**Background**
A toy maker that moulds and packs snap-together building sets wants a motorized insect robot as a kit. A child of eight or more builds it, switches it on and watches it walk on six legs and flap two wings. It extends the maker's present range, so its parts must join with parts that children already own.

**Goals**
- Walk forward on a level table at 25 mm/s or more, and stand when switched off.
- Flap both wings together while it walks.
- Run on 3 V from two AA cells (IEC R6, up to 14.5 x 50.5 mm) and draw no more than 0.6 W while walking.
- Survive a child holding a leg while it runs.
- Go together by hand, with no joint needing more than 50 N.

**Constraints**
- Volume: 50,000 kits a year.
- Built size: at most 270 mm long and 220 mm wide, wherever the wings stand. Mass: at most 250 g with cells.
- It must take the maker's 6.35 mm rods, which snap sideways into sockets and end in a 1.5 mm flange and a 3.3 mm neck. It must also take its bricks, with 4.8 mm studs at a pitch of 8 mm.
- Toy safety to EN 71 and IEC 62115. The cells are reached only with a tool, and the cover's fastener stays with the cover. A reversed cell or a short circuit must do no harm.
- Indoor use on dry floors.
- Factory cost: 14 euros a kit, without cells.
- The maker's moulds can strip a snap-in socket whose lips undercut by up to 0.3 mm a side. Soldering is done at a separate bench, not on the assembly line.

The designer's answer:

**What the walk and the child ask of the drive**

1. **Walking torque.** At the 250 g limit the weight is 2.45 N. Lifted on a crank of 11.4 mm it asks 2.45 x 11.4 = 28 N mm. With joint friction I allow 0.03 N m.
2. **A held leg.** The drive must give way above 0.03 N m and below the motor's stall. I set the slip at 0.045 N m, which is 0.045 / 0.0114 = 4 N at the crank pin.

**A skeleton that fits 270 mm**

3. **A smaller rod series.** In 6.35 mm rods this skeleton would be about 390 mm long. I scale the series down to 3.8 mm rods, which gives 234 mm. Transition rods, thick at one end and thin at the other, and adapters join the two series.
4. **Few lengths.** Hub distances are 26.5, 37.5, 53 and 75 mm, each the diagonal of a square of the one before, so diagonals close. Three more lengths serve the linkage and the wing yoke. Seven rods of one section serve the cost aim.
5. **Sockets.** Connectors are acetal, which springs and runs dry. Miniature lips reach 0.3 mm over the rod and undercut its bed by 0.26 mm. Scaled up, the reach would be 0.5 mm, too much to strip, so the standard sockets have 0.22 mm and undercut by 0.18 mm.

**One motor for six legs and two wings**

6. **Linkage, not a motor for each leg.** Several motors would need control electronics and break the cost aim. One shaft carries a crank at each end, and each crank pin drives two four-bar linkages.
   - Front: hip 37.5 mm ahead, link 34.5, leg arm 26.5. It turns fully, since 37.5 + 11.4 is less than 34.5 + 26.5.
   - Rear: hip 53 mm behind, link 40.7, leg arm 32.7. 53 + 11.4 = 64.4 is less than 73.4. With 26.5 mm thighs the sum would be only 61 and the crank would lock, hence the 32.7 mm step.
   - The middle leg is part of the rear link, so it needs no drive of its own.
7. **Cranks in phase.** Half a turn apart, they would walk more smoothly, but each wing is lifted from its side's rear pin, so the wings would flap in turn. In phase they flap together. The price is a body that rises and pitches at every step.
8. **Weight on the middle feet.** The robot advances only while these carry more than the rear feet. The middle feet are 2.3 mm shorter than the others, so that the body rears less. The motor lies close behind the shaft, and the cells above it balance the head.
9. **Wings.** Each hinge lies at 45 degrees in plan. A 26.5 mm link lifts the rear spar through a flared eye, which lets the spar slide and tilt.

**From 6,250 rpm to a walking pace**

10. **Motor.** A size 130 brushed motor is cheap and runs on 3 V. Laid across the box, its 25 mm can and 9.5 mm shaft would need 34.5 mm, and the case is 26.2 mm wide inside. It lies lengthwise.
11. **Gears.** A crown stage of 9 to 27 turns the corner, and three spur stages of 10 to 30 follow: 3 x 27 = 81 to 1, or 77 rpm unloaded. At two thirds efficiency the shaft gets 0.6 mN m x 81 x 0.66 = 0.032 N m, just over the need. A plastic worm passing a third would give 0.016. Acetal gears mesh with polyamide ones. The crown and third gears share a 2 mm steel pin, which brings the motor forward.
12. **Clutch.** A splined acetal ring with four sloped dogs is sprung into the output gear. I estimate slip at 0.039 to 0.053 N m, depending on grease, against a motor stall of 0.061 N m on tired cells.
13. **Bearings.** The shaft runs in two polyamide bushes pressed into the box.

**A box that closes over gears and wires**

14. **Halves.** Two ABS halves part on the midplane, with 0.6 degrees of draft. Two 12 mm pegs lead the right half in. Tight round seats for every pin and peg would fight each other's tolerances. So the crown's pin locates, the rear peg, in a slot that points at that pin, keeps the half from turning, and the other seats have 0.15 mm more room a side.
15. **Discs.** Eight-way connectors of the standard series push onto four round pegs a side. Each peg touches its pocket along three lines; one that filled the pocket would grip all round and be too stiff for a child.
16. **Wiring in one half.** The front contacts are staked to a separator. With motor and switch it is soldered at the bench and laid into the left half. Of the three 26 AWG leads, the two to the motor run behind a shelf and a curved guard, clear of the gears. Nothing is wired to the right half.
17. **Cell safety.** A resettable fuse holds 0.25 A and trips at 0.5 A. A rib keeps a reversed cell off the plus contact. The door has a tongue, a hook and an M2 screw kept by a washer.

**How the pieces are made**

- Rods: moulded acetal, parted along two ribs, so the fluted section releases without slides. The stinger and two transition rods are polycarbonate.
- Connectors: moulded acetal, opening through their thickness, with the socket stripped off the core.
- Head shells and bricks: moulded ABS. Narrow ribs or slit tubes grip the studs.
- Gears and bushes: moulded acetal or polyamide, with no side cores.
- Contacts: stamped phosphor bronze, nickel plated.
- Bought: motor, switch, fuse, capacitor, gear pins, E-clip, screws, insert and washer. The clutch spring is coiled from wire.

**Order of assembly**

Factory:
1. Press the pinion on the motor, stake the contacts and solder the leads.
2. Press a bush into the left half, lay in the clutch shaft and press in the two gear pins. Then add the third and second gears, the motor, the crown gear, the switch and the contacts.
3. Press a bush and the door's insert into the right half, lower it over the pegs, drive four screws and run it.

Child:
1. Fit the discs, frame and tail.
2. Fit spacers, cranks, legs and links.
3. Add wings, neck and head.
4. Fit the cells last. They can be changed with the robot built.

**Check against the brief**

- Walking at 25 mm/s: to be tested. I estimate 36 to 46 mm a turn at 50 to 72 rpm, so 30 mm/s at the slow end.
- Standing when off: to be tested. There is no brake, and the gearing's friction can't hold the legs alone: passing two thirds forward, it passes about half backward, so 28 / 81 x 0.5 = 0.17 mN m is left to the motor's drag. If that gives way, the crank creeps only until the body is at its lowest, a posture that it passes at every turn, and the robot stands there.
- Wings together: met, since the cranks are in phase.
- Size: met, 234 of 270 mm long and 193 of 220 mm wide with the wings level; no other wing angle adds 1 mm.
- Mass: met by estimate, about 210 of 250 g.
- Power: met by estimate, 3 V x 0.13 A = 0.39 of 0.6 W.
- Held leg: the clutch slips before the motor stalls; to be tested.
- Joining by hand: to be tested. The discs are stiffest, at an estimated 42 N.
- Rods, bricks and AA cells: met. Standard rods are 6.35 mm with a 1.5 mm flange and a 3.3 mm neck, studs 4.8 mm at 8 mm, and two cells take 2 x 14.5 = 29 mm of a bay 29.2 mm wide and 54.4 mm long.
- Tool-opened door, kept screw, reversed cell, short circuit: provided for; to be tested to the standards. But the fuse sits behind the switch, so a short between the front contacts bypasses it; it must move between the cells, joining the halves of a split bridge contact. Pinching by legs and wings has yet to be checked to EN 71.
- Socket undercut: met, 0.26 mm at most. The slotted four-way connectors also have a pip of about 0.4 mm on one springy cheek, to be tried in the mould. The moulds are only known to strip 0.3 mm, so I part the slot's two cores at mid-thickness, where the pip is widest, and it releases without stripping.
- Soldering at the bench: met.
- Indoor use: met, since the pivots run dry.
- Volume: moulding suits 50,000 kits a year; cavities and cycle times have to be worked out.
- Cost: not costed; pieces, moulds and assembly must be priced against the 14 euros before release. One motor, repeated gear ratios, shared rod sections and the lack of a circuit board serve it.

Weak spots that stay open:
- Balance is delicate. A centre of mass 2 mm further back would shorten the stride markedly and could miss the speed. If the first walk falls short, ballast in the head must bring it forward; 250 - 210 = 40 g is free for that.
- Running torque has only about 7 % in hand, on an assumed efficiency. If a first gearbox measures less, the motor needs a stronger winding.
- A held leg may snap out of its open socket; it snaps back in. The pull that frees it is to be measured; if the clutch slips later, the hip needs a firmer catch.

Neither the fuse's move nor the ballast is in the model that follows; the ballast waits for the first walk.

design.py (build123d, millimetres) builds the pieces and their assembly, and ends with product, the parts list, where each made piece names the folder of its shop programs. Part 1 of 2:

FILE: design.py
import functools
import itertools
import math

from build123d import *


# Rod system, miniature series; the standard series is LARGE times this
ROD_D = 3.8
LARGE_D = 6.35
LARGE = LARGE_D / ROD_D
FLANGE = 0.9
NECK = 2
NECK_D = 2.3
ROD_EDGE = 0.25
ROD_RIB = 1.3  # the shank is a cross of four ribs
PLAIN = 4.6  # from a rod's end to its flutes
THICK = 3.7
SEAT = 6.1  # from a hub to the end of a seated rod
SOCKET = 5.3
BARB = {1: 0.3, LARGE: 0.22}  # each arm's lips reach this far over a rod; the standard series has less than its 0.5, which the mould can't strip
LIP = 1.6
PRELOAD = 0.04  # a seated rod holds each arm this far open
ARM = 2.95  # half the width over a socket's arms
LOCK_GAP = 3.06  # between the two ribs that lie in a rod's neck
LOCK_LAND = 1.34  # so wide that a rod that is clipped crosswise holds each arm 0.06 open
LOCK_FLANK = 0.16  # the ribs' flanks bear on that rod at 45 degrees, and then fall away to clear a neck
ROOT_R = 0.5  # where an arm meets the socket's floor
LEAD_IN = 0.4
PLAY = 0.05
HUB_HOLE = 4.05
SPOKE = 0.85
WINDOW_R = 0.35
PITCH = 45
GRIP = FLANGE + NECK / 2  # from a socket's floor to a rod that is clipped crosswise
CROSS = SEAT + GRIP
REACH = SEAT + SOCKET
DETENT_AT = 3.7  # the pip stands just behind the partner's hub, and keeps two slotted connectors home
DETENT = 0.35
EYE_R = 3.6  # the wing link's eye is flared, so that the spar can tilt in it
EYE_HOLE = 4.2
EYE_MOUTH = 5.2
EYE_LAND = 0.6
CLIP_WEB = 1.2
CLIP_STUB = 5.5
ADAPTER_WEB = 6.3
ELBOW_A = 2.1  # the neck elbow's two seats, from its bend
ELBOW_B = 0.4
ELBOW_SEATS = ((ELBOW_A, 0), (ELBOW_B, 3 * PITCH))
SLEEVE_D = 6.2
SLEEVE_LONG = 10.2
SLEEVE_CRANK = 15  # it reaches to the crank, so that the crank pin can't walk into the frame
SLEEVE_HINGE = 6.7
SLEEVE_SHORT = 3.9
SPACER_D = 9.4
SPACER = 3.1
CONE = 3.5

# Hub distances: each is the diagonal of a square of the one before
STEP_1 = 26.5
STEP_2 = STEP_1 * math.sqrt(2)
STEP_3 = 2 * STEP_1
STEP_4 = 2 * STEP_2
THIGH = 32.7  # three rods lie between the steps
SHIN = 35.2  # the middle feet are shorter than the others, so that the body rears less and they keep most of its weight
YOKE = STEP_1 + REACH + THICK / 2

# Frame and linkage: x to the left, y to the rear, z up, from the middle of the output shaft
FRAME_X = STEP_2 / 2
LEG_X = FRAME_X + STEP_1
LINK_X = 50.5
COUPLER_X = 54.8
WING_LINK_X = 31.8
CRANK_X = 31.3
CRANK_PIN_X = CRANK_X - THICK / 2 - PLAY - PLAIN  # the flutes end at the crank's jaw and at the outer clip, so that neither can slide off
CRANK_CLIP_X = CRANK_PIN_X + STEP_3 - 2 * SEAT - PLAIN - PLAY - THICK / 2
FRONT_PIN_X = 33.6
SHAFT_HALF = 40.5
SHAFT_PLAIN = 5.9
GAP = 0.25
CRANK = ADAPTER_WEB + GRIP * (1 + LARGE)
CRANK_ANGLE = 95
HINGE_BACK = 14.4
WING_FRONT = CROSS + THICK + SLEEVE_HINGE + GAP
WING_CLIP = 29.5
EYE_YAW = 49
NECK_Z = 24.9
NECK_CLIP_X = 8
ANTENNA_ANGLE = 30

# Bricks and head: x to the left, y to the rear, z up out of the studs
STUD_PITCH = 8
STUD_D = 4.8
STUD_H = 1.7
BRICK_H = 9.6
PLATE_H = 3.2
BRICK_GAP = 0.1
BRICK_WALL = 1.2
HAND_FIT = (0.02, 0.6)  # what a child joins and parts: interference, and the width of the four ribs that bear it; about 4 N a stud
RIB_RELIEF = 0.1
SLIT_FIT = (0.09, 1.2, 5)  # the shells' tubes take twelve studs, so they are slit and spring: interference, slit's width and length; about 3 N a stud
EYE_DROP = 3.5
NECK_DROP = 6.7
NECK_REACH = 10.4  # from the elbow's bend to the neck brick
SHELL_H = 2 * BRICK_H
SHELL_WALL = 1.5
SHELL_ROWS = [(-10, 15.9, 8.4), (2, 15.9, 8.4), (12, 15.8, 8.3), (22, 14.4, 7.8), (32, 11.5, 7), (43, 6.9, 6.3)]  # forward, half width at rim and top
SHELL_TOP = [(8, 19.2), (24, 16.8), (40.6, 11.1)]  # forward, height
SHELL_NOSE = 41.1
NOSE_R = 7
SHELL_EDGE = 1
SHELL_HOLE = (24.7, 4.6, 9)  # forward, diameter, height of its floor
SHELL_NOTCHES = [(21.5, 2), (27.5, 2), (34.5, 4.5)]
NOTCH_H = 1.2
TUBE_D = 6.8
TUBE_WEB = 2
SHELL_TUBES = [(x, y) for x in (4, 12) for y in (4, -4, -12)]
WHEEL_D = 20.5
WHEEL_W = 9.6
WHEEL_RIM = 3.8
WHEEL_STEP = 0.2  # the seam between the rim and the dome
WHEEL_BACK_D = 10
WHEEL_POCKET = (5.7, 8.2, 5.5)
WHEEL_SPOKE = 1.5
WHEEL_SEAT = 2.4  # the wheel sits on two lands of its pin
PIN_D = 6.4
PIN_TIP_D = 6
PIN_COLLAR = (7.8, 3)
PIN_NECK = (6.8, 1.2)
PIN_PEG = 7
PIN_BORE = 2.8

# Motor box: drawn with x to the rear, y up and z across
DRAFT = 0.6
PIN_DRAFT = 1  # on round posts and cores
WALL = 1.2
CASE_R = 18.5
CASE_WALL = 1.6
CASE_HALF = 14.7
CASE_END = (57.5, 68)  # at the belly and under the cells
CASE_CORNER = 5
CASE_EDGE = 1.8
BOSS_FRONT = -1.5
BOSS_WIDEST = 9
BOSS_END = 16.2
BOSS_HALF = 13.3
BOSS_TOP = 25
BOSS_EDGE = 2
BOSS_BLEND = 1.2
SWITCH_BED = (18, 6.4, 0.3)
GROOVE = (2.6, 0.8, 0.25)  # the flanks are ribbed: pitch, width, depth
BAY_HALF = 16
BAY_INSIDE = 14.6  # two AA cells (IEC R6, 14.5 x 50.5) side by side
BAY_FRONT = 17
BAY_WALL = 1.2
BAY_LONG = 54.4
BAY_END = 78.3
BAY_BOTTOM = 6
BAY_TOP = 22.1
BAY_EDGE = 1  # clears the rear hip
DOOR_T = 1.4
DOOR_TAB = 22
DOOR_CATCH = 1.8  # the tongue and the hook reach this far under the box
DOOR_SLIDE = 2  # the door slides back, then lifts off
DOOR_HOOK = (5.4, 14.4, 1.3, 1.9)  # across from, to, thickness, drop to its toe
DOOR_RELIEF = (6, 1.2)  # clears the tail
DOOR_RIB = (1, 3)
BAY_NOTCH = (24, 69, 12.5, 2)  # bares the cells below their middles, for a fingertip: from, to, floor, slope; the door's skirts close it
LABEL = (20, 46, 0.2)
PAD_R = 10
PEG_D = 3.81  # bears on three walls of an eight-way connector's pocket, along a line each, so that a child can push the connector on
PEG_AT = 6.8  # from the output shaft
PEG_H = 2.8
BUSH_D = 8.6
BUSH_FLANGE = (10.6, 1)
BUSH_FIT = (0.09, 3.4)
BOX_SCREWS = [(-10.8, -10.8), (1.5, 15.2), (24.2, -15), (62.6, 2.2)]
BOX_PEGS = [(-10.9, 10.9), (39, 1.7)]
GUIDE_PEG = (2.2, 1.7, 12)  # root, tip, length: they lead the right half in before anything else enters it
SEAT_FLOAT = 0.15  # the crown's pin locates the right half and the rear peg clocks it in a slot; the slot's ends and the other two seats stand this far back
FLARE = 0.6  # lead-in of seats, slots and saddles
SCREW_SEAT = 12.7
POST_R = 2.2
PIN_POST_R = 2.2
PEG_POST_R = 2.1
GEAR_PIN = (2, 26)
GEAR_PIN_END = 13.6
GEAR_PIN_TIGHT = 0.03  # pressed into the left half
DOOR_SCREW_AT = (-12, 75.4)  # across, to the rear
INSERT = (3, 3)  # M2 heat-set insert
INSERT_SUNK = 1.6  # the screw leaves the insert while its tip still stands through its washer
KEEPER = (3.2, 0.4)  # the washer that keeps the screw in the door; its slot is narrower than the screw's head
DOOR_HEAD = (3.8, 1.2)  # ISO 7046 M2
DOOR_SCREW = 6
SWITCH_AT = (7.5, 18.9)
SWITCH = (8.5, 3.7, 3.5)
SWITCH_LEVER = (2, 1.5, 2)
SWITCH_TRAVEL = 2
KNOB = (4, 3.6, 5.5)  # stands 3 above the boss
KNOB_TIGHT = 0.04
SLIDER = (12, 6.4, 1.1)
CELL_D = 14.3
CELL_L = 50.3
CELL_X = 7.3
CELL_Z = 14.55
STRIP_T = 0.3
STRIP_R = 0.6
CONTACT_W = 7
SOLDER_EYE = (1.7, 1.2)  # from the foot's end, diameter
LEAF_PATH = [(6.4, 45), (1.4, 0)]
CONTACT_PATH = [(11, 90), (1.5, 75), *LEAF_PATH]
BRIDGE_PATH = [(7, 90), (2, 75), *LEAF_PATH]
STAKE = (6.5, 1.6, 2.4, 0.4)  # the stud that holds a contact on the separator: from the foot's end, diameter, head's diameter and height
SEPARATOR = (22, 8.4, 1)
FOOT_SLOTS = (2, 1.4)  # front, rear: each contact passes under its end wall, and its foot leans on what lies behind that
FOOT_PASS = 1.4
FOOT_WALL_TOP = 15.4
POLARITY_RIB = (3.1, 1.3, 4.5)  # keeps a flat end off the plus contact: length, height, and the rise of its lead-in
LEAD_SHELF = (13, 43, 3.3, 4.3, 3.4)  # keeps the leads off the gears
GEAR_GUARD = (13, 14, 52)  # the shelf's end, curved round the output gear: radii, angle of its top
FUSE = (7.4, 3, 5.1, 6.2)  # disc, thickness, pitch and length of its legs

# Drive: crown stage 9:27, then three spur stages 10:30, 81:1 in all
# The crown and the third gear share a pin. That brings the motor forward, and the weight onto the middle feet.
MOTOR_D = 20  # size 130
MOTOR_FLATS = 15
MOTOR_BODY = 25
MOTOR_CAP = 5
MOTOR_BOSS = (6, 1.6)
MOTOR_TAIL = (10, 2)
MOTOR_SHAFT = (2, 9.5)
MOTOR_TAB_X = 6.6
MOTOR_BACK = 16  # from the crown's pin to the can
MOTOR_X = -2.7
PINION_TEETH = 9
CROWN_TEETH = 27
SMALL_TEETH = 10
BIG_TEETH = 30
MODULES = (0.5, 0.5, 0.8)
SHIFT = 0.4
BACKLASH = 0.06
MESH_IN = 0.05  # the pins stand this much closer, since the load pushes the gears apart by their play
TRAIN_ANGLES = (-32.5, 39)
PINION_W = 3.6
PINION_HUB = (4.6, 3)  # a plain ring, which bears most of the press
PINION_TIGHT = 0.03
PINION_BACK = 5.3  # from the crown's pin
CROWN_RING = (6.6, 7.6)
CROWN_TOOTH = (0.58, 0.13, 1.2)
CROWN_BOSS = (6.6, 1.5)  # at the foot of its pinion
CROWN_Z = (-9, MOTOR_X - 4.3, MOTOR_X - 3.1, 2.85)  # hub's end, back, face, end of its pinion; pushed back and tipped by its load, it keeps a contact ratio of 1.2
SECOND_Z = (-9, 0.7, 2.6, 5.3)  # hub's end, wheel, pinion
THIRD_Z = (2.95, 5.05, 10.2)
HUB_D = 3.8
OUTPUT_Z = (5.6, 9.6)
COLLAR = (10.6, 2.2)
SPLINE_D = 8.4
SPLINE_END = -11.9
CLIP_Z = -10.7
E_CLIP = (7, 14, 0.9)
RING_D = 12.4
RING_W = 2.6
DOG = (2.7, 0.6, 0.6)  # foot, top, height: flanks of 30 degrees
DOGS = 4
SPRING_D = 10.6
SPRING_WIRE = 0.8
SPRING_FREE = 20.5  # 8.5 N, and 9.2 N as the dogs ride over
SLIP = 0.045  # N m, with the friction of dogs, spline and collar, all greased: 0.039 to 0.053 at a friction of 0.08 to 0.15
SPRING_COILS = 4
END_PLAY = 0.15

UP, REAR, LEFT = Vector(0, 0, 1), Vector(0, 1, 0), Vector(1, 0, 0)
LOW, HIGH = (Align.CENTER, Align.CENTER, Align.MIN), (Align.CENTER, Align.CENTER, Align.MAX)
SLOPE, PIN_SLOPE = (math.tan(math.radians(a)) for a in (DRAFT, PIN_DRAFT))
CASE_INSIDE = CASE_HALF - CASE_WALL
BAY_FLOOR = BAY_BOTTOM + WALL
BAY_REAR = BAY_FRONT + BAY_WALL + BAY_LONG
PAD_TOP = FRAME_X - THICK * LARGE / 2
CELL_FRONT = BAY_FRONT + BAY_WALL + (BAY_LONG - CELL_L) / 2
FRONT_FOOT, REAR_FOOT = BAY_FRONT - FOOT_SLOTS[0], BAY_REAR + BAY_WALL + FOOT_SLOTS[1]
SEATED = 0.12  # the mould's draft holds a contact this far off its walls
BRIDGE_W, BETWEEN = 2 * CELL_X + CONTACT_W, 2 * CELL_X - CONTACT_W
RATIO = CROWN_TEETH / PINION_TEETH * (BIG_TEETH / SMALL_TEETH) ** 3


def polar(r, angle):
    return r * math.cos(math.radians(angle)), r * math.sin(math.radians(angle))


def foot_top(path):
    return BAY_FLOOR + SEATED + STRIP_T + STRIP_R + path[0][0]


def train():
    """The pin of the third gear and the crown, and that of the second gear."""
    y, z, pins = 0, 0, []
    for module, angle in zip(MODULES[::-1], TRAIN_ANGLES):
        dy, dz = polar(module * (SMALL_TEETH + BIG_TEETH) / 2 - MESH_IN, angle)
        y, z = y + dy, z + dz
        pins.append((y, z))
    return pins


CROWN_AT, SECOND_AT = train()
MOTOR_Y, MOTOR_Z = CROWN_AT[0] + MOTOR_BACK, CROWN_AT[1]


# ---------------------------------------------------------------- rods


def rod_end(k):
    """Half outline of flange and neck, from the end at x = 0."""
    r = ROD_D / 2 * k
    with BuildLine() as end:
        Polyline((0, 0), (0, r - ROD_EDGE * k), (ROD_EDGE * k, r), (FLANGE * k, r))
        ThreePointArc((FLANGE * k, r), (GRIP * k, NECK_D / 2 * k), ((FLANGE + NECK) * k, r))
    return end.line


def flutes(start, end, k=1):
    """The four corners that leave a cross between start and end."""
    with BuildPart() as corners:
        with BuildSketch(Plane.YZ.offset(start)):
            with GridLocations((ROD_RIB + ROD_D) * k, (ROD_RIB + ROD_D) * k, 2, 2):
                Rectangle(ROD_D * k, ROD_D * k)
        extrude(amount=end - start)
    return corners.part


def turned_rod(length, first=1, last=1, between=()):
    """A round rod along x with a flange and neck at each end."""
    with BuildPart() as rod:
        with BuildSketch():
            with BuildLine():
                add(rod_end(first))
                add(rod_end(last).mirror(Plane.YZ.offset(length / 2)))
                Polyline(((FLANGE + NECK) * first, ROD_D / 2 * first), *between, (length - (FLANGE + NECK) * last, ROD_D / 2 * last))
                Line((0, 0), (length, 0))
            make_face()
        revolve(axis=Axis.X)
    return rod.part


@functools.cache
def rod(hubs):
    length = hubs - 2 * SEAT
    with BuildPart() as part:
        add(turned_rod(length))
        add(flutes(PLAIN, length - PLAIN), mode=Mode.SUBTRACT)
    return part.part


def make_short_rod():
    return rod(STEP_1)


def make_thigh_rod():
    return rod(THIGH)


def make_shin_rod():
    return rod(SHIN)


def make_middle_rod():
    return rod(STEP_2)


def make_yoke_rod():
    return rod(YOKE)


def make_long_rod():
    return rod(STEP_3)


def make_tail_rod():
    return rod(STEP_4)


def transition_rod(hubs, shoulder):
    """Standard end at x = 0, miniature end beyond the cone."""
    length = hubs - SEAT * (1 + LARGE)
    with BuildPart() as part:
        add(turned_rod(length, LARGE, 1, [(shoulder, LARGE_D / 2), (shoulder + CONE, ROD_D / 2)]))
        add(flutes(SHAFT_PLAIN, shoulder - 1, LARGE), mode=Mode.SUBTRACT)
        if length - PLAIN > shoulder + 2 * CONE:
            add(flutes(shoulder + CONE + 1, length - PLAIN), mode=Mode.SUBTRACT)
    return part.part


def make_short_transition():
    return transition_rod(STEP_2, 10.5)


def make_long_transition():
    return transition_rod(STEP_3, 21)


# ---------------------------------------------------------------- connectors


def socket_mouth(seat, k=1):
    """The room between two arms: flange recess, locking ribs, throat and lead-in."""
    wide, rib, lip = ROD_D / 2 + PLAY, LOCK_GAP / 2, ROD_D / 2 - BARB[k] / k
    lock = [(LOCK_LAND / 2, rib), (LOCK_LAND / 2 + LOCK_FLANK, rib + LOCK_FLANK), (NECK / 2, wide)]
    side = [(-PLAY, wide), *[(GRIP - u, v) for u, v in lock[::-1]], *[(GRIP + u, v) for u, v in lock],
            (SOCKET - LEAD_IN - LIP / k, lip), (SOCKET - LEAD_IN, lip), (SOCKET + LEAD_IN, lip + 2 * LEAD_IN * math.tan(math.radians(15)))]
    with BuildSketch() as mouth:
        Polygon(*[(seat + u * k, -v * k) for u, v in side], *[(seat + u * k, v * k) for u, v in side[::-1]], align=None)
        fillet(mouth.vertices().group_by(Axis.X)[0], ROOT_R * k)
    return mouth.sketch


def socket_groove(seat, k=1, beyond=1):
    """The round bed of a rod's end in both arms."""
    start = (FLANGE + NECK) * k
    with BuildPart() as groove:
        with BuildSketch(Plane.YZ.offset(seat + start)):
            Circle(ROD_D / 2 * k - PRELOAD)
        extrude(amount=SOCKET * k - start + beyond)
    return groove.part


def window(before, after, k=1, hub=HUB_HOLE / 2, clip=None):
    """The pocket between hub and socket, closed by a spoke toward each neighbour."""
    half = (ARM - SPOKE) * k
    with BuildSketch() as pocket:
        with Locations((hub * k / 2, 0)):
            Rectangle((SEAT - PLAY - SPOKE - hub / 2) * k, 2 * (REACH * k if before and after else half), align=(Align.MIN, Align.CENTER))
        for way, spoke in ((1, after), (-1, before)):
            if spoke:
                with Locations(Rot(Z=way * PITCH / 2) * Pos(0, way * (REACH - SPOKE / 2) * k)):
                    Rectangle(4 * REACH * k, 2 * REACH * k, mode=Mode.SUBTRACT)
        if clip:
            with Locations(Rot(Z=clip)):
                Rectangle(4 * REACH, THICK + 2 * (PLAY + SPOKE), mode=Mode.SUBTRACT)
        Circle((hub + SPOKE) * k, mode=Mode.SUBTRACT)
        fillet(pocket.vertices(), WINDOW_R * k * (0.5 if clip else 1))
    return pocket.sketch


def fan_outline(angles, k=1, hub=ARM):
    with BuildSketch() as outline:
        Circle(hub * k)
        with Locations(*[Rot(Z=a) for a in angles]):
            Rectangle(REACH * k, 2 * ARM * k, align=(Align.MIN, Align.CENTER))
        notches = [v for v in outline.vertices() if abs(Vector(v).length - ARM * k / math.sin(math.radians(PITCH / 2))) < 0.01]
        if notches:
            fillet(notches, WINDOW_R * k)
    return outline.sketch


@functools.cache
def fan(angles, k=1, slotted=False, hub=ARM):
    """A connector with a socket at each angle; a slotted one has its slot at 180 degrees."""
    with BuildPart() as part:
        with BuildSketch():
            add(fan_outline(angles, k, hub))
            if slotted:
                Rectangle(SEAT + 0.5, 2 * ARM, align=(Align.MAX, Align.CENTER))
                Rectangle(REACH, THICK + 2 * PLAY, align=(Align.MAX, Align.CENTER), mode=Mode.SUBTRACT)
            else:
                Circle(HUB_HOLE / 2 * k, mode=Mode.SUBTRACT)
            for a in angles:
                beside = [(a + turn) % 360 in angles for turn in (-PITCH, PITCH)]
                clip = 180 - a if slotted and a in (135, 225) else None
                add(window(*beside, k, hub - SPOKE - 0.075, clip), rotation=a, mode=Mode.SUBTRACT)
                add(socket_mouth(SEAT * k, k), rotation=a, mode=Mode.SUBTRACT)
        extrude(amount=THICK * k / 2, both=True)
        with Locations(*[Rot(Z=a) for a in angles]):
            add(socket_groove(SEAT * k, k), mode=Mode.SUBTRACT)
        if slotted and 180 + PITCH not in angles:  # only a cheek with no socket behind it springs; its pip clicks into the partner's first pocket
            with Locations(Pos(-DETENT_AT, -THICK / 2 - 2 * PLAY) * Rot(X=-90)):
                Cone(0.75, 0.3, DETENT + 2 * PLAY, align=LOW)
    return part.part


ONE_WAY, TWO_WAY, STRAIGHT = (0,), (0, 45), (0, 180)
FOUR_WAY, FIVE_WAY, EIGHT_WAY = (tuple(range(0, n * PITCH, PITCH)) for n in (4, 5, 8))
SEVEN_WAY = tuple(a for a in EIGHT_WAY if a != 180)


def make_one_way():
    return fan(ONE_WAY)


def make_two_way():
    return fan(TWO_WAY)


def make_straight():
    return fan(STRAIGHT)


def make_four_way():
    return fan(FOUR_WAY)


def make_five_way():
    return fan(FIVE_WAY)


def make_slotted_four_way():
    return fan(FOUR_WAY, slotted=True)


def make_slotted_seven_way():
    return fan(SEVEN_WAY, slotted=True)


def make_eight_way():
    return fan(EIGHT_WAY, LARGE)


def make_flared_eye():
    with BuildPart() as part:
        with BuildSketch():
            add(fan_outline(ONE_WAY, hub=EYE_R))
            add(socket_mouth(SEAT), mode=Mode.SUBTRACT)
            with Locations(((EYE_R + SEAT - SPOKE) / 2, 0)):
                RectangleRounded(SEAT - SPOKE - EYE_R - 0.2, 2 * (ARM - SPOKE), WINDOW_R, mode=Mode.SUBTRACT)
        extrude(amount=THICK / 2, both=True)
        add(socket_groove(SEAT), mode=Mode.SUBTRACT)
        with BuildSketch(Plane.XZ):
            Polygon((0, -THICK / 2), (EYE_MOUTH / 2, -THICK / 2), (EYE_HOLE / 2, -EYE_LAND / 2), (EYE_HOLE / 2, EYE_LAND / 2), (EYE_MOUTH / 2, THICK / 2), (0, THICK / 2), align=None)
        revolve(axis=Axis.Z, mode=Mode.SUBTRACT)
    return part.part


def make_clip():
    """A socket with its floor at x = 0, and a rod's end behind it as a handle."""
    back = CLIP_WEB + CLIP_STUB
    with BuildPart() as part:
        with BuildSketch(Plane.XY):
            with BuildLine():
                add(rod_end(1).moved(Pos(-back, 0)))
                Polyline((FLANGE + NECK - back, ROD_D / 2), (-CLIP_WEB, THICK / 2 - PLAY), (-CLIP_WEB, 0), (-back, 0))
            make_face()
        revolve(axis=Axis.X)
        with BuildSketch() as jaw:
            with Locations((-CLIP_WEB, 0)):
                Rectangle(CLIP_WEB + SOCKET, 2 * ARM, align=(Align.MIN, Align.CENTER))
            fillet(jaw.vertices().group_by(Axis.X)[0], 0.8)
            add(socket_mouth(0), mode=Mode.SUBTRACT)
        extrude(amount=THICK / 2, both=True)
        add(socket_groove(0), mode=Mode.SUBTRACT)
    return part.part


def make_adapter():
    """A standard socket toward -x, its floor at x = 0, and a miniature one toward +x."""
    wide, waist = ARM * LARGE, ADAPTER_WEB - CLIP_WEB
    with BuildPart() as part:
        with BuildSketch():
            Polygon((-SOCKET * LARGE, -wide), (1.5, -wide), (waist, -ARM), (waist, ARM), (1.5, wide), (-SOCKET * LARGE, wide), align=None)
            Polygon((1.5, -wide + 1.5), (waist, -ARM + 0.9), (waist, ARM - 0.9), (1.5, wide - 1.5), align=None, mode=Mode.SUBTRACT)
            add(socket_mouth(0, LARGE), rotation=180, mode=Mode.SUBTRACT)
        extrude(amount=THICK * LARGE / 2, both=True)
        with BuildSketch():
            with Locations((ADAPTER_WEB + SOCKET, 0)):
                Rectangle(CLIP_WEB + SOCKET + 0.2, 2 * ARM, align=(Align.MAX, Align.CENTER))
            add(socket_mouth(ADAPTER_WEB), mode=Mode.SUBTRACT)
        extrude(amount=THICK / 2, both=True)
        add(socket_groove(ADAPTER_WEB), mode=Mode.SUBTRACT)
        add(socket_groove(0, LARGE), rotation=(0, 0, 180), mode=Mode.SUBTRACT)
    return part.part


def make_neck_elbow():
    with BuildPart() as part:
        with BuildSketch():
            Circle(ARM)
            for seat, angle in ELBOW_SEATS:
                Rectangle(seat + SOCKET, 2 * ARM, rotation=angle, align=(Align.MIN, Align.CENTER))
            for seat, angle in ELBOW_SEATS:
                add(socket_mouth(seat), rotation=angle, mode=Mode.SUBTRACT)
        extrude(amount=THICK / 2, both=True)
        for seat, angle in ELBOW_SEATS:
            add(socket_groove(seat), rotation=(0, 0, angle), mode=Mode.SUBTRACT)
    return part.part


def sleeve(outer, bore, length):
    """A spacer, drafted both ways from its middle."""
    lean = length / 2 * SLOPE
    with BuildPart() as part:
        with BuildSketch(Plane.XZ) as half:
            Polygon((bore / 2, 0), (bore / 2 + lean, -length / 2), (outer / 2 - lean, -length / 2), (outer / 2, 0), (outer / 2 - lean, length / 2), (bore / 2 + lean, length / 2), align=None)
            chamfer([v for v in half.vertices() if abs(v.Y) > 0.1], 0.2)
        revolve(axis=Axis.Z)
    return part.part


def make_long_sleeve():
    return sleeve(SLEEVE_D, HUB_HOLE, SLEEVE_LONG)


def make_crank_sleeve():
    return sleeve(SLEEVE_D, HUB_HOLE, SLEEVE_CRANK)


def make_hinge_sleeve():
    return sleeve(SLEEVE_D, HUB_HOLE, SLEEVE_HINGE)


def make_short_sleeve():
    return sleeve(SLEEVE_D, HUB_HOLE, SLEEVE_SHORT)


def make_spacer():
    return sleeve(SPACER_D, LARGE_D + GAP, SPACER)


# ---------------------------------------------------------------- head


def studs(places, z):
    with BuildPart() as part:
        with Locations(*[(x, y, z) for x, y in places]):
            Cylinder(STUD_D / 2, STUD_H, align=LOW)
        fillet(part.edges().group_by(Axis.Z)[-1], 0.3)
    return part.part


def stud_grid(across, along):
    return [((i - (across - 1) / 2) * STUD_PITCH, (j - (along - 1) / 2) * STUD_PITCH) for i in range(across) for j in range(along)]


def brick_body(across, along, height):
    with BuildPart() as part:
        with BuildSketch():
            RectangleRounded(across * STUD_PITCH - 2 * BRICK_GAP, along * STUD_PITCH - 2 * BRICK_GAP, 0.6)
        extrude(amount=height, taper=DRAFT)
        fillet(part.edges().group_by(Axis.Z)[-1], 0.3)
        add(studs(stud_grid(across, along), height))
    return part.part


def ribbed_hole(d, length, fit=HAND_FIT):
    """A hole along z that grips a pin of diameter d on four ribs."""
    tight, wide = fit
    with BuildPart() as part:
        with BuildSketch():
            Circle(d / 2 + RIB_RELIEF)
            with PolarLocations(0, 2, angular_range=180):
                Rectangle(2 * d, wide, mode=Mode.SUBTRACT)
            Circle((d - tight) / 2)
        extrude(amount=length)
    return part.part


def stud_bore(depth, slit=False):
    """A seat that grips a 4.8 stud, on ribs or with the fingers of a slit tube, and the drafted core above it."""
    r, seat = STUD_D / 2 - RIB_RELIEF, STUD_H + 0.3
    tight, wide, long = SLIT_FIT
    with BuildPart() as part:
        if slit:
            with BuildSketch():
                with PolarLocations(0, 2, start_angle=45, angular_range=180):
                    Rectangle(TUBE_D + 0.4, wide)
            extrude(amount=long, taper=DRAFT)
            Cylinder((STUD_D - tight) / 2, seat, align=LOW)
        else:
            add(ribbed_hole(STUD_D, seat))
        Cone(r + 0.35, r, 0.35, align=LOW)
        with Locations((0, 0, seat)):
            Cone(r, r - (depth - seat) * PIN_SLOPE, depth - seat, align=LOW)
    return part.part


def eye_hole():
    with BuildPart() as part:
        with Locations(Pos(-STUD_PITCH / 2, 0, BRICK_H - EYE_DROP) * Rot(Y=90)):
            add(ribbed_hole(STUD_D, 3 * STUD_PITCH))
    return part.part


def neck_holes():
    with BuildPart() as part:
        with Locations(*[Pos(s * NECK_CLIP_X, -STUD_PITCH / 2, BRICK_H - NECK_DROP) * Rot(X=-90) for s in (1, -1)]):
            add(ribbed_hole(ROD_D, 3 * STUD_PITCH))
    return part.part


def make_eye_brick():
    web = STUD_D / 2 + 1
    with BuildPart() as part:
        add(brick_body(1, 2, BRICK_H))
        with BuildPart(mode=Mode.SUBTRACT):
            with Locations(*stud_grid(1, 2)):
                add(stud_bore(BRICK_H - BRICK_WALL))
            with BuildSketch(Plane.YZ):
                with Locations((0, STUD_H + 0.3)):
                    Trapezoid(2 * web, BRICK_H, 90 + DRAFT, align=(Align.CENTER, Align.MIN))
            extrude(amount=STUD_PITCH, both=True, mode=Mode.SUBTRACT)
        add(eye_hole(), mode=Mode.SUBTRACT)
    return part.part


def make_neck_brick():
    inside = STUD_PITCH - 2 * BRICK_GAP - 2 * BRICK_WALL
    web = ROD_D / 2 + 1
    end = 2 * STUD_PITCH - BRICK_GAP - BRICK_WALL
    with BuildPart() as part:
        add(brick_body(4, 1, BRICK_H))
        with BuildSketch():
            Rectangle(2 * (NECK_CLIP_X - web), inside)
            with GridLocations(NECK_CLIP_X + web + end, 1, 2, 1):
                Rectangle(end - NECK_CLIP_X - web, inside)
        extrude(amount=BRICK_H - BRICK_WALL, taper=DRAFT, mode=Mode.SUBTRACT)
        with BuildSketch(Plane.XY.offset(BRICK_H)):  # cored from above, between the studs
            with GridLocations(2 * NECK_CLIP_X, 1, 2, 1):
                Rectangle(2.6, inside)
        extrude(amount=2 * web - NECK_DROP - 2.5, taper=DRAFT, mode=Mode.SUBTRACT)
        add(neck_holes(), mode=Mode.SUBTRACT)
    return part.part


def make_chin_plate():
    with BuildPart() as part:
        add(brick_body(4, 2, PLATE_H))
        with BuildSketch():
            Rectangle(4 * STUD_PITCH - 2 * (BRICK_GAP + 1.5), 2 * STUD_PITCH - 2 * (BRICK_GAP + 1.5))
            with GridLocations(STUD_PITCH, 1, 3, 1):
                Circle(STUD_PITCH / math.sqrt(2) - STUD_D / 2, mode=Mode.SUBTRACT)
                Circle(STUD_D / 2 - 0.1)
        extrude(amount=PLATE_H - BRICK_WALL, mode=Mode.SUBTRACT)
    return part.part


@functools.cache
def shell_body(wall):
    """The left half of the head, from the seam at x = 0 outward; with a wall, the room in it."""
    rear, high = STUD_PITCH - BRICK_GAP - wall, SHELL_H + 1
    with BuildPart() as part:
        for forward, rim, top in SHELL_ROWS:
            with BuildSketch(Plane.XZ.offset(forward)):
                with BuildLine():
                    foot, crown = (rim - wall, 0), (top - 1.4 * wall, high)
                    Bezier(foot, (rim - wall - 0.1 * (rim - top) - 0.15, 0.6 * high), crown)
                    Polyline(crown, (-1, high), (-1, 0), foot)
                make_face()
        loft()
        with BuildSketch(Plane.YZ) as side:
            with BuildLine():
                top = [(-f + wall * back, h - wall * down) for (f, h), back, down in zip(SHELL_TOP, (0, 0, 1), (1, 1, 0.7))]
                Polyline(top[2], (wall - SHELL_NOSE, -1), (rear + SLOPE, -1), (rear - SHELL_H * SLOPE, top[0][1]), top[0])
                ThreePointArc(*top)
            make_face()
            fillet(side.vertices().sort_by_distance(top[2])[0], NOSE_R - wall)
        extrude(amount=4 * STUD_PITCH, mode=Mode.INTERSECT)
        if not wall:
            flank = part.faces().filter_by(GeomType.BSPLINE).sort_by(Axis.X)[-1]
            fillet([e for e in flank.edges() if e.center().Z > 0.5 and e.center().Y < rear - 1], SHELL_EDGE)
    return part.part


SEAM = Plane((PLAY, 0, 0), z_dir=(1, 0, -SLOPE))


def shell_hole():
    forward, d, floor = SHELL_HOLE
    with BuildPart() as part:
        with Locations((0, -forward, floor)):
            Cone(d / 2 - 0.1, d / 2 + 0.1, SHELL_H / 2 + 1, align=LOW)
    return part.part


def shell_notches():
    with BuildPart() as part:
        for forward, long in SHELL_NOTCHES:
            with Locations((2 * STUD_PITCH, -forward, 0)):
                Box(2.5 * STUD_PITCH, long, 2 * NOTCH_H)
    return part.part


def head_shell():
    with BuildPart() as room:
        add(shell_body(SHELL_WALL))
        with Locations(*SHELL_TUBES):
            Cone(TUBE_D / 2, TUBE_D / 2 + SHELL_H * PIN_SLOPE, SHELL_H, align=LOW, mode=Mode.SUBTRACT)
        with BuildSketch(Plane.XY.offset(SLIT_FIT[2] + 0.5)):  # webs join the tubes above their slits
            for (x0, y0), (x1, y1) in itertools.combinations(SHELL_TUBES, 2):
                if math.dist((x0, y0), (x1, y1)) == STUD_PITCH:
                    with Locations(((x0 + x1) / 2, (y0 + y1) / 2)):
                        Rectangle(TUBE_WEB, TUBE_WEB)
        extrude(amount=SHELL_H, taper=-DRAFT, mode=Mode.SUBTRACT)
        with Locations((0, -SHELL_HOLE[0], SHELL_HOLE[2] - 1.2)):
            Cone(SHELL_HOLE[1] / 2 + 1.1, SHELL_HOLE[1] / 2 + 1.3, SHELL_H / 2 + 1, align=LOW, mode=Mode.SUBTRACT)
    with BuildPart() as bores:
        with Locations(*SHELL_TUBES):
            add(stud_bore(SHELL_H, slit=True))
        add(shell_body(SHELL_WALL - 0.4), mode=Mode.INTERSECT)
    with BuildPart() as part:
        add(shell_body(0))
        add(room.part, mode=Mode.SUBTRACT)
        add(bores.part, mode=Mode.SUBTRACT)
        add(studs([(STUD_PITCH / 2, y) for _, y in stud_grid(1, 2)], SHELL_H))
        add(shell_hole(), mode=Mode.SUBTRACT)
        add(shell_notches(), mode=Mode.SUBTRACT)
        split(bisect_by=SEAM)
    return part.part


@functools.cache
def make_left_shell():
    return head_shell()


def make_right_shell():
    with BuildPart() as part:
        add(make_left_shell())
        mirror(about=Plane.YZ, mode=Mode.REPLACE)
    return part.part


def make_eye_wheel():
    """The open face lies on z = 0, the dome above it."""
    r, bore, tip = WHEEL_D / 2, PIN_D / 2 - RIB_RELIEF / 2, PIN_TIP_D / 2 - RIB_RELIEF / 2
    inner, outer, deep = WHEEL_POCKET
    with BuildPart() as part:
        with BuildSketch(Plane.XZ):
            with BuildLine():
                Polyline((WHEEL_BACK_D / 2, WHEEL_W), (bore + 0.4, WHEEL_W), (bore, WHEEL_W - 0.4), (bore, WHEEL_W - WHEEL_SEAT), (tip + 2 * RIB_RELIEF, WHEEL_RIM), (tip, WHEEL_RIM),
                         (tip, WHEEL_RIM - WHEEL_SEAT), (PIN_D / 2, WHEEL_RIM - WHEEL_SEAT - 0.4), (PIN_D / 2 + RIB_RELIEF, 0), (r - 0.5, 0), (r - 0.1, 0.4), (r, WHEEL_RIM), (r - WHEEL_STEP, WHEEL_RIM))
                RadiusArc((r - WHEEL_STEP, WHEEL_RIM), (WHEEL_BACK_D / 2, WHEEL_W), -6.5)
            make_face()
        revolve(axis=Axis.Z)
        with Locations((0, 0, WHEEL_W - WHEEL_SEAT)):
            add(ribbed_hole(PIN_D, WHEEL_SEAT), mode=Mode.SUBTRACT)
        add(ribbed_hole(PIN_TIP_D, WHEEL_RIM), mode=Mode.SUBTRACT)
        with BuildPart(mode=Mode.SUBTRACT):
            with BuildSketch(Plane.XZ):
                Polygon((inner, 0), (outer, 0), (outer - 0.15, deep), (inner + 0.15, deep + 2), align=None)
            revolve(axis=Axis.Z)
            for plane in (Plane.XZ, Plane.YZ):
                with BuildSketch(plane):
                    Trapezoid(WHEEL_SPOKE, WHEEL_W, 91, align=(Align.CENTER, Align.MIN))
                extrude(amount=r, both=True, mode=Mode.SUBTRACT)
    return part.part


PIN_SHOULDER = PIN_NECK[1] + PIN_COLLAR[1]


def make_eye_pin():
    """The shoulder that bears on the brick lies on z = 0."""
    end, neck, collar, tip = PIN_SHOULDER + WHEEL_W, PIN_NECK[0] / 2, PIN_COLLAR[0] / 2, PIN_TIP_D / 2
    with BuildPart() as part:
        with BuildSketch(Plane.XZ):
            Polygon((PIN_BORE / 2, -PIN_PEG), (STUD_D / 2 - 0.3, -PIN_PEG), (STUD_D / 2 - 0.05, 0.3 - PIN_PEG), (STUD_D / 2, -3), (STUD_D / 2, 0), (neck, 0), (neck, PIN_NECK[1]), (collar, PIN_NECK[1]),
                    (collar, PIN_SHOULDER), (PIN_D / 2, PIN_SHOULDER), (PIN_D / 2, PIN_SHOULDER + WHEEL_SEAT - 0.3), (tip + 0.04, PIN_SHOULDER + WHEEL_SEAT),
                    (tip, end - WHEEL_RIM), (tip, end - WHEEL_RIM + WHEEL_SEAT), (tip - 0.2, end), (0, end), (0, end - 1.5), (PIN_BORE / 2 - 0.22, end - 1.5), align=None)
        revolve(axis=Axis.Z)
    return part.part


# ---------------------------------------------------------------- motor box


def patch(y0, y1, z0, z1):
    with BuildSketch() as area:
        with Locations((y0, z0)):
            Rectangle(y1 - y0, z1 - z0, align=(Align.MIN, Align.MIN))
    return area.sketch


def drawn(area, depth):
    """An outline at the seam, drawn out to a depth with the mould's draft."""
    with BuildPart() as part:
        extrude(area, depth, dir=(0, 0, 1), taper=DRAFT)
    return part.part


def rib(y0, y1, z0, z1, tip):
    """Stands on the side wall, and is this large at its tip."""
    grow = (BAY_HALF - tip) * SLOPE
    with BuildPart() as part:
        with BuildSketch(Plane.XY.offset(tip)):
            add(patch(y0, y1, z0, z1))
        with BuildSketch(Plane.XY.offset(BAY_HALF)):
            add(patch(y0 - grow, y1 + grow, z0 - grow, z1 + grow))
        loft(ruled=True)
    return part.part


def post(at, r, tip):
    with BuildPart() as part:
        with Locations((*at, tip)):
            Cone(r, r + (BAY_HALF - tip) * PIN_SLOPE, BAY_HALF - tip, align=LOW)
    return part.part


def seat(at, mouth, floor, start, end, lead_in=FLARE):
    """A blind round hole with a lead-in: its radii at mouth and floor."""
    with BuildPart() as part:
        with BuildSketch(Plane.XZ):
            Polygon((0, start), (mouth + lead_in, start), (mouth, start + lead_in), (floor, end), (0, end), align=None)
        revolve(axis=Axis.Z)
    return Pos(*at) * part.part


def slotted_seat(at, mouth, floor, start, end):
    """A seat that is drawn out into a slot, which points at the crown's pin."""
    angle = math.degrees(math.atan2(at[1] - CROWN_AT[1], at[0] - CROWN_AT[0]))
    with BuildPart() as part:
        for level, r in ((start, mouth + FLARE), (start + FLARE, mouth), (end, floor)):
            with BuildSketch(Plane.XY.offset(level)):
                with Locations(at):
                    SlotCenterToCenter(2 * SEAT_FLOAT, 2 * r, rotation=angle)
        loft(ruled=True)
    return part.part


def flare(y0, y1, z0, z1):
    """The lead-in at the seam of an upright slot."""
    with BuildPart() as part:
        with BuildSketch(Plane.XZ.offset(-z1)):
            Polygon((y0 - FLARE, 0), (y1 + FLARE, 0), (y1 - FLARE, 2 * FLARE), (y0 + FLARE, 2 * FLARE), align=None)
        extrude(amount=z1 - z0)
    return part.part


def grooves(first, last):
    """The places of the flanks' grooves between two ends."""
    return [k * GROOVE[0] for k in range(math.ceil(first / GROOVE[0]), math.floor(last / GROOVE[0]) + 1)]


def bay_notch(gap=0, slide=0):
    """The notch in a side wall of the bay; with a gap and room to slide, the skirt that closes it."""
    front, rear, floor, slope = BAY_NOTCH
    front, rear, floor = front + gap, rear - gap - slide, floor + gap
    with BuildSketch() as notch:
        Polygon((front, BAY_TOP), (front + slope, floor), (rear - slope, floor), (rear, BAY_TOP), align=None)
    return notch.sketch


def gear_case(wall):
    r, top = CASE_R - wall, BAY_BOTTOM if wall else BAY_BOTTOM + 2
    front = BAY_FRONT - 2 if wall else BAY_FRONT + 1
    rake = (CASE_END[1] - CASE_END[0]) / (BAY_BOTTOM + CASE_R)
    end = lambda z: (CASE_END[0] + (z + CASE_R) * rake - wall * math.hypot(1, rake), z)
    with BuildPart() as part:
        with BuildSketch(mode=Mode.PRIVATE) as side:
            with BuildLine():
                ThreePointArc((0, r), (-r, 0), (0, -r))
                Polyline((0, -r), end(-r), end(top), (front, top), (front, r), (0, r))
            make_face()
            fillet(side.vertices().sort_by_distance(end(-r))[0], CASE_CORNER - wall)
        add(drawn(side.sketch, CASE_HALF - wall))
        if not wall:
            fillet([e for e in part.edges().group_by(Axis.Z)[-1] if e.center().Y < top - 1 or e.center().X < front - 1], CASE_EDGE)
            with BuildSketch(Plane.XY.offset(CASE_HALF - GROOVE[2])):
                with Locations(*[(y, 0) for y in grooves(GROOVE[0] - CASE_R, CASE_END[0] - GROOVE[0])]):
                    Rectangle(GROOVE[1], 2 * CASE_R)
            extrude(amount=GROOVE[2], mode=Mode.SUBTRACT)
    return part.part


def switch_boss(wall):
    half, top = BOSS_HALF - wall, BOSS_TOP - wall
    with BuildPart() as part:
        with BuildSketch(Plane.XZ):
            with Locations((BOSS_WIDEST, 0)):
                Ellipse(BOSS_WIDEST - BOSS_FRONT - wall, half)
                Rectangle(BOSS_END, 2 * half, align=(Align.MIN, Align.CENTER))
        extrude(amount=-BOSS_TOP - 1)
        with BuildSketch(mode=Mode.PRIVATE) as side:
            add(patch(-CASE_R / 2, BAY_FRONT if wall else BOSS_END, 3 if wall else 10, top))
            if not wall:
                add(patch(0, BAY_FRONT + 0.7, 10, BAY_TOP - 0.2))
        add(drawn(side.sketch, CASE_HALF), mode=Mode.INTERSECT)
        fillet([e for e in part.edges() if e.center().Y > top - 0.5 and e.center().Z > 0.1 and e.center().X < BOSS_END - 0.5], BOSS_EDGE - wall)
    return part.part


@functools.cache
def box_outside():
    with BuildPart() as bay:
        add(drawn(patch(BAY_FRONT, BAY_END, BAY_BOTTOM, BAY_TOP), BAY_HALF))
        chamfer(bay.edges().group_by(Axis.Z)[-1].sort_by(Axis.Y)[0], BAY_EDGE)
    with BuildPart() as part:
        add(gear_case(0))
        add(switch_boss(0))
        fillet([e for e in part.edges(Select.NEW) if e.center().Z > 0.1 and e.center().X < BOSS_END], BOSS_BLEND)
        add(bay.part)
        with Locations(*[(y, CELL_Z, BAY_HALF) for y in grooves(BAY_FRONT + WALL, BAY_END - WALL)]):
            Box(GROOVE[1], 2 * CELL_D, 2 * GROOVE[2], mode=Mode.SUBTRACT)
        with BuildPart(mode=Mode.SUBTRACT):
            with BuildSketch(Plane.XY.offset(BAY_INSIDE - 1)):
                add(bay_notch())
            extrude(amount=BAY_HALF)
        with Locations((0, 0, CASE_HALF - GROOVE[2])):
            Cone(PAD_R + 0.2, PAD_R, PAD_TOP - CASE_HALF + GROOVE[2], align=LOW)
    return part.part


def motor_section(grow):
    with BuildSketch() as section:
        Circle(MOTOR_D / 2 + grow)
        Rectangle(2 * MOTOR_D, MOTOR_FLATS + 2 * grow, mode=Mode.INTERSECT)
    return section.sketch


def motor_cradle(side):
    """Two saddles and two end stops."""
    across, flats = side * MOTOR_X, MOTOR_FLATS + 4 * PLAY
    with BuildPart() as cradle:
        for at in (MOTOR_Y + 3, MOTOR_Y + 16):
            add(rib(at, at + 1, -CASE_R, MOTOR_Z + MOTOR_FLATS / 2 + 1.6, 0))
        with BuildSketch(Plane.YZ.offset(MOTOR_Y)):
            with Locations((MOTOR_Z, across)):
                Circle(MOTOR_D / 2 + PLAY)
            with Locations((MOTOR_Z, 0)):
                Trapezoid(flats, MOTOR_D, 90 - DRAFT, align=(Align.CENTER, Align.MIN), mode=Mode.INTERSECT)
                Trapezoid(flats + 2 * FLARE, 2 * FLARE, 45, align=(Align.CENTER, Align.MIN))
        extrude(amount=MOTOR_BODY, mode=Mode.SUBTRACT)
        add(rib(MOTOR_Y - 1.2, MOTOR_Y - 0.2, MOTOR_Z - 3, MOTOR_Z + 3, MOTOR_BOSS[0] / 2 + 1 + max(across, 0)))
        add(rib(MOTOR_Y + MOTOR_BODY + 0.15, MOTOR_Y + MOTOR_BODY + 1.15, MOTOR_Z - 3, MOTOR_Z + 3, MOTOR_TAB_X + 1.4 + across))
    return cradle.part


def lead_way():
    """The shelf under the bay and its guard round the output gear."""
    inner, outer, top = GEAR_GUARD
    low, tip = math.degrees(math.asin(LEAD_SHELF[2] / inner)), LEAD_SHELF[4]
    with BuildPart() as part:
        for level, grow in ((tip, 0), (BAY_HALF, (BAY_HALF - tip) * SLOPE)):
            with BuildSketch(Plane.XY.offset(level)):
                with BuildLine():
                    inside, outside = (CenterArc((0, 0), r, low - 5 * grow, top - low + 10 * grow) for r in (inner - grow, outer + grow))
                    Line(inside @ 0, outside @ 0)
                    Line(inside @ 1, outside @ 1)
                make_face()
        loft(ruled=True)
        add(rib(*LEAD_SHELF))
    return part.part


def polarity_rib(tip):
    long, high, rise = POLARITY_RIB
    root, face = BAY_FRONT + BAY_WALL - 0.3, BAY_FRONT + BAY_WALL + long
    with BuildPart() as part:
        with BuildSketch(Plane.XY.offset(tip)):
            Polygon((root, CELL_Z - high / 2), (face, CELL_Z - high / 2), (face, CELL_Z + high / 2), (root, CELL_Z + high / 2 + rise), align=None)
        extrude(amount=BAY_HALF - tip, taper=-DRAFT)
    return part.part

@functools.cache
def box_room(side):
    """All that the core forms in a half: side 1 is the left half, -1 the right."""
    y, z = SWITCH_AT
    pin, roof = GEAR_PIN[0] / 2, BAY_TOP - DOOR_HOOK[3] + 2 * PLAY
    with BuildPart() as room:
        add(gear_case(CASE_WALL))
        add(switch_boss(WALL))
        add(drawn(patch(BAY_FRONT + BAY_WALL, BAY_REAR, BAY_FLOOR, BAY_TOP + 1), BAY_INSIDE))
        deep = SEPARATOR[0] / 2 + 2 * PLAY
        with BuildSketch() as foot_wall:  # behind the front contacts; the leads pass round its lower corner
            add(patch(FRONT_FOOT - WALL, BAY_FRONT + 0.5, BAY_BOTTOM - 0.1, FOOT_WALL_TOP))
            fillet(foot_wall.vertices().sort_by_distance((0, 0))[0], WALL)
        extrude(amount=BAY_HALF, taper=-DRAFT, mode=Mode.SUBTRACT)
        for slot in ((FRONT_FOOT, BAY_FRONT + 0.02, BAY_FLOOR, BAY_TOP - 1.5), (REAR_FOOT - FOOT_SLOTS[1], REAR_FOOT, BAY_FLOOR, FOOT_WALL_TOP + 0.3)):
            add(drawn(patch(*slot), deep))
            add(flare(*slot))
        add(drawn(patch(FRONT_FOOT, REAR_FOOT, BAY_FLOOR, BAY_FLOOR + FOOT_PASS), deep))
        add(drawn(patch(REAR_FOOT + 1, BAY_END - 1, BAY_FLOOR, FOOT_WALL_TOP + 0.3), deep))
        add(drawn(patch(BAY_REAR + WALL, BAY_END - WALL, FOOT_WALL_TOP + 1.3, roof), BAY_INSIDE if side > 0 else -DOOR_SCREW_AT[0] - INSERT[0]))
        if side > 0:
            add(drawn(patch(BAY_END - DOOR_CATCH, BAY_END + 1, roof - DOOR_HOOK[2] - 2 * GAP, roof), BAY_INSIDE))
            add(polarity_rib(deep), mode=Mode.SUBTRACT)
            add(lead_way(), mode=Mode.SUBTRACT)
        add(drawn(patch(y - KNOB[1] / 2 - 0.2, y + KNOB[1] / 2 + 0.2, BOSS_TOP - 2, BOSS_TOP + 1), (KNOB[0] + SWITCH_TRAVEL) / 2 + 0.2))
        add(drawn(patch(y - SWITCH_BED[1] / 2, y + SWITCH_BED[1] / 2, BOSS_TOP - SWITCH_BED[2] - 0.05, BOSS_TOP + 1), SWITCH_BED[0] / 2))
        add(motor_cradle(side), mode=Mode.SUBTRACT)
        cheek = SWITCH[1] / 2 + 0.15  # the switch's pocket
        add(rib(y - cheek - 1, y - cheek, z - 1, z + SWITCH[2] - 0.3, 1), mode=Mode.SUBTRACT)
        add(rib(y + cheek, y + cheek + 1, z - 1, z + SWITCH[2] - 0.3, 1), mode=Mode.SUBTRACT)
        add(Pos(0, 0, 1) * flare(y - cheek, y + cheek, z - 1.2, z + SWITCH[2]))
        add(rib(y - cheek - 0.5, y + cheek + 0.5, z - 0.9, z - 0.02, 3.3), mode=Mode.SUBTRACT)
        add(rib(y - cheek - 0.4, y + cheek + 0.4, z - 0.5, z + 1.2, SWITCH[0] / 2 + PLAY), mode=Mode.SUBTRACT)
        for at, left, right in ((CROWN_AT, THIRD_Z[-1] + END_PLAY, PLAY - CROWN_Z[0]), (SECOND_AT, SECOND_Z[-1] + END_PLAY, END_PLAY - SECOND_Z[0])):
            add(post(at, PIN_POST_R, left if side > 0 else right), mode=Mode.SUBTRACT)
            if side > 0:
                add(seat(at, pin - GEAR_PIN_TIGHT / 2, pin - GEAR_PIN_TIGHT / 2, left, GEAR_PIN_END))
            else:
                free = 0 if at == CROWN_AT else SEAT_FLOAT  # the second gear's pin stands by its long seat in the left half
                add(seat(at, pin + PLAY + free, pin + 0.01 + free, right, GEAR_PIN[1] - GEAR_PIN_END + 2 * GAP, FLARE - free))
        for at in BOX_SCREWS:
            add(post(at, POST_R, 0), mode=Mode.SUBTRACT)
            if side < 0:
                add(post(at, POST_R + 1.1, SCREW_SEAT - 1.4), mode=Mode.SUBTRACT)
            with Locations(at):
                Cone(*((0.94, 0.74, CASE_INSIDE) if side > 0 else (1.38, 1.18, SCREW_SEAT)), align=LOW)  # tapping screw 2.2: pilot, or clearance
        for at in BOX_PEGS:
            add(post(at, PEG_POST_R if side > 0 else PEG_POST_R + SEAT_FLOAT, 0), mode=Mode.SUBTRACT)
        if side < 0:
            mouth, floor, end = GUIDE_PEG[0] / 2 + PLAY / 2, GUIDE_PEG[1] / 2 + PLAY, GUIDE_PEG[2] + 2 * GAP
            add(seat(BOX_PEGS[0], mouth + SEAT_FLOAT, floor + SEAT_FLOAT, 0, end))
            add(slotted_seat(BOX_PEGS[1], mouth, floor, 0, end))
        add(ribbed_hole(BUSH_D, PAD_TOP, BUSH_FIT))
    return room.part


def insert_hole():
    """In the right half, before it is mirrored: the seat of the door screw's insert, and the slot in which its washer slides."""
    with BuildPart() as part:
        with Locations(Pos(DOOR_SCREW_AT[1], BAY_TOP - INSERT_SUNK, -DOOR_SCREW_AT[0]) * Rot(X=-90)):
            Cylinder(INSERT[0] / 2, INSERT[1] + 1, align=HIGH)
            Cylinder(KEEPER[0] / 2 + GAP / 2, BAY_HALF, align=LOW)
            Box(KEEPER[0], KEEPER[0] + GAP, BAY_HALF, align=(Align.MIN, Align.CENTER, Align.MIN))
    return part.part


def box_half(side):
    with BuildPart() as part:
        add(box_outside())
        add(box_room(side), mode=Mode.SUBTRACT)
        with BuildSketch(Plane.XY.offset(PAD_TOP)):  # four pegs, pressed into the eight-way connector's pockets
            with PolarLocations(PEG_AT, 4, start_angle=PITCH):
                Circle(PEG_D / 2)
        extrude(amount=PEG_H)
        chamfer(part.edges().group_by(Axis.Z)[-1], LEAD_IN)
        if side > 0:
            with Locations(*BOX_PEGS):
                Cone(GUIDE_PEG[1] / 2, GUIDE_PEG[0] / 2, GUIDE_PEG[2], align=HIGH)
            chamfer(part.edges().group_by(Axis.Z)[0], 0.3)
        else:
            with Locations(*[(*at, SCREW_SEAT) for at in BOX_SCREWS]):
                Cylinder(2.25, BAY_HALF, align=LOW, mode=Mode.SUBTRACT)
            add(insert_hole(), mode=Mode.SUBTRACT)
            mirror(about=Plane.XY, mode=Mode.REPLACE)
    return part.part


def make_left_housing():
    return box_half(1)


def make_right_housing():
    return box_half(-1)


def door_skirt():
    """The left one, ribbed like the flank that it closes."""
    inner, deep = BAY_INSIDE + PLAY, BAY_TOP - BAY_NOTCH[2]
    lean = deep * SLOPE
    with BuildPart() as part:
        with BuildSketch(Plane.YZ):
            with Locations((0, -BAY_TOP)):
                add(bay_notch(GAP, DOOR_SLIDE))
        extrude(amount=BAY_HALF + 1)
        with BuildSketch(Plane.XZ):
            Polygon((inner, 0), (inner + lean, -deep), (BAY_HALF - lean, -deep), (BAY_HALF, 0), align=None)
        extrude(amount=-BAY_END, mode=Mode.INTERSECT)
        with BuildSketch(Plane((BAY_HALF, 0, 0), x_dir=REAR, z_dir=(1, 0, -SLOPE))):
            with Locations(*[(y, 0) for y in grooves(BAY_NOTCH[0] + GROOVE[0], BAY_NOTCH[1] - DOOR_SLIDE - GROOVE[0])]):
                Trapezoid(GROOVE[1] + 2 * (deep + 1) * SLOPE, deep + 1, 90 - DRAFT, align=(Align.CENTER, Align.MAX))
        extrude(amount=GROOVE[2], both=True, mode=Mode.SUBTRACT)
    return part.part


def hook_room():
    """Between the door and the toe of its hook."""
    with BuildPart() as part:
        with BuildSketch(Plane.YZ.offset(DOOR_HOOK[0])):
            add(patch(BAY_END - DOOR_CATCH, BAY_END + 2 * PLAY, -DOOR_HOOK[3], 0))
        extrude(amount=2 * BAY_HALF, taper=-DRAFT)
    return part.part


def make_battery_door():
    """Its underside lies on z = 0; y runs to the rear as in the product. The tongue holds the front, the hook and the screw a rear corner each."""
    first, last, thick, drop = DOOR_HOOK
    heel = BAY_END + 2 * PLAY + thick
    with BuildPart() as part:
        with BuildSketch() as plate:
            add(patch(-BAY_HALF, BAY_HALF, BOSS_END + 0.2, BAY_END))
            fillet(plate.vertices(), 1)
            add(patch(-DOOR_TAB / 2, DOOR_TAB / 2, BOSS_END - DOOR_CATCH, BOSS_END + 1))
            add(patch(first, last, BAY_END - 1, heel))
            with Locations((0, BAY_END)):
                Rectangle(DOOR_RELIEF[0], 2 * DOOR_RELIEF[1], mode=Mode.SUBTRACT)
        extrude(amount=DOOR_T)
        chamfer(part.edges().group_by(Axis.Z)[-1], 0.4)
        with Locations((*DOOR_SCREW_AT, DOOR_T)):
            CounterSinkHole(1.1, DOOR_HEAD[0] / 2, DOOR_T, 90)
        with BuildSketch(Plane.XY.offset(DOOR_T)):  # the bed of the label
            with Locations((0, (BAY_FRONT + BAY_END) / 2 - 3)):
                RectangleRounded(*LABEL[:2], 1)
        extrude(amount=-LABEL[2], mode=Mode.SUBTRACT)
        with BuildSketch():
            add(patch(first, last, BAY_END - DOOR_CATCH, heel))
        extrude(amount=-drop - thick)
        add(hook_room(), mode=Mode.SUBTRACT)
        with BuildSketch():  # guides in the front corners
            with Locations(*[(s * (BAY_INSIDE - GAP - WALL / 2), (BAY_FRONT + BAY_NOTCH[0]) / 2 + 0.5) for s in (1, -1)]):
                Rectangle(WALL, 4)
        extrude(amount=-1.2)
        with BuildSketch():  # a rib between the cells
            add(patch(-DOOR_RIB[0] / 2, DOOR_RIB[0] / 2, CELL_FRONT, BAY_NOTCH[1]))
        extrude(amount=-DOOR_RIB[1], taper=DRAFT)
        add(door_skirt())
        add(door_skirt().mirror(Plane.YZ))
    return part.part


def make_bush():
    """Its flange lies under z = 0."""
    long = PAD_TOP - CASE_INSIDE - 0.1
    with BuildPart() as part:
        Cylinder(BUSH_D / 2, long, align=LOW)
        chamfer(part.edges().group_by(Axis.Z)[-1], 0.3)
        Cylinder(BUSH_FLANGE[0] / 2, BUSH_FLANGE[1], align=HIGH)
        Cylinder((LARGE_D + GAP) / 2, 4 * long, mode=Mode.SUBTRACT)
        chamfer(part.edges().group_by(Axis.Z)[0].sort_by(SortBy.RADIUS)[0], 0.3)
    return part.part


def make_slider():
    with BuildPart() as part:
        with BuildSketch():
            RectangleRounded(*SLIDER[:2], 0.8)
        extrude(amount=SLIDER[2])
        for level in (0, KNOB[2]):
            with BuildSketch(Plane.XY.offset(level)):
                RectangleRounded(*[side - 2 * level * SLOPE for side in KNOB[:2]], 0.5)
        loft(ruled=True)
        with BuildSketch(Plane.XZ):  # finger grip
            with Locations((0, KNOB[2])), GridLocations(1.1, 1, 3, 1):
                Rectangle(0.45, 0.45, rotation=45)
        extrude(amount=KNOB[1], both=True, mode=Mode.SUBTRACT)
        Box(SWITCH_LEVER[0] - KNOB_TIGHT, SWITCH_LEVER[1] - KNOB_TIGHT, SWITCH_LEVER[2], align=LOW, mode=Mode.SUBTRACT)
    return part.part


def bent_strip(path, width):
    """A strip that starts along +x with its underside on z = 0; a positive bend turns it up."""
    at, angle, spine = Vector(0, STRIP_T / 2), 0, []
    for flat, bend in path:
        way = Vector(*polar(1, angle))
        spine.append(Edge.make_line(at, at + way * flat))
        at += way * flat
        if bend:
            r = math.copysign(STRIP_R + STRIP_T / 2, bend)
            end = at + Vector(*polar(r, angle + 90)) - Vector(*polar(r, angle + bend + 90))
            spine.append(Edge.make_tangent_arc(at, way, end))
            at, angle = end, angle + bend
    with BuildPart() as part:
        with BuildSketch(Plane.YZ):
            Rectangle(width, STRIP_T, align=(Align.CENTER, Align.MIN))
        sweep(path=Plane.XZ * Wire(spine))
    return part.part


CONTACT_HOLES = [SOLDER_EYE, (STAKE[0], STAKE[1] + 2 * PLAY)]


def make_cell_contact():
    with BuildPart() as part:
        add(bent_strip(CONTACT_PATH, CONTACT_W))
        for at, d in CONTACT_HOLES:
            with Locations((at, 0)):
                Cylinder(d / 2, 4 * STRIP_T, mode=Mode.SUBTRACT)
    return part.part


def make_bridge_contact():
    """One foot, and a leaf for each cell."""
    foot, run = BRIDGE_PATH[0][0], BRIDGE_PATH[1][0]
    with BuildPart() as part:
        add(bent_strip(BRIDGE_PATH, BRIDGE_W))
        with Locations((0, 0, STRIP_T + STRIP_R + run / 2)):
            Box(4 * foot, BETWEEN, foot, align=LOW, mode=Mode.SUBTRACT)
    return part.part
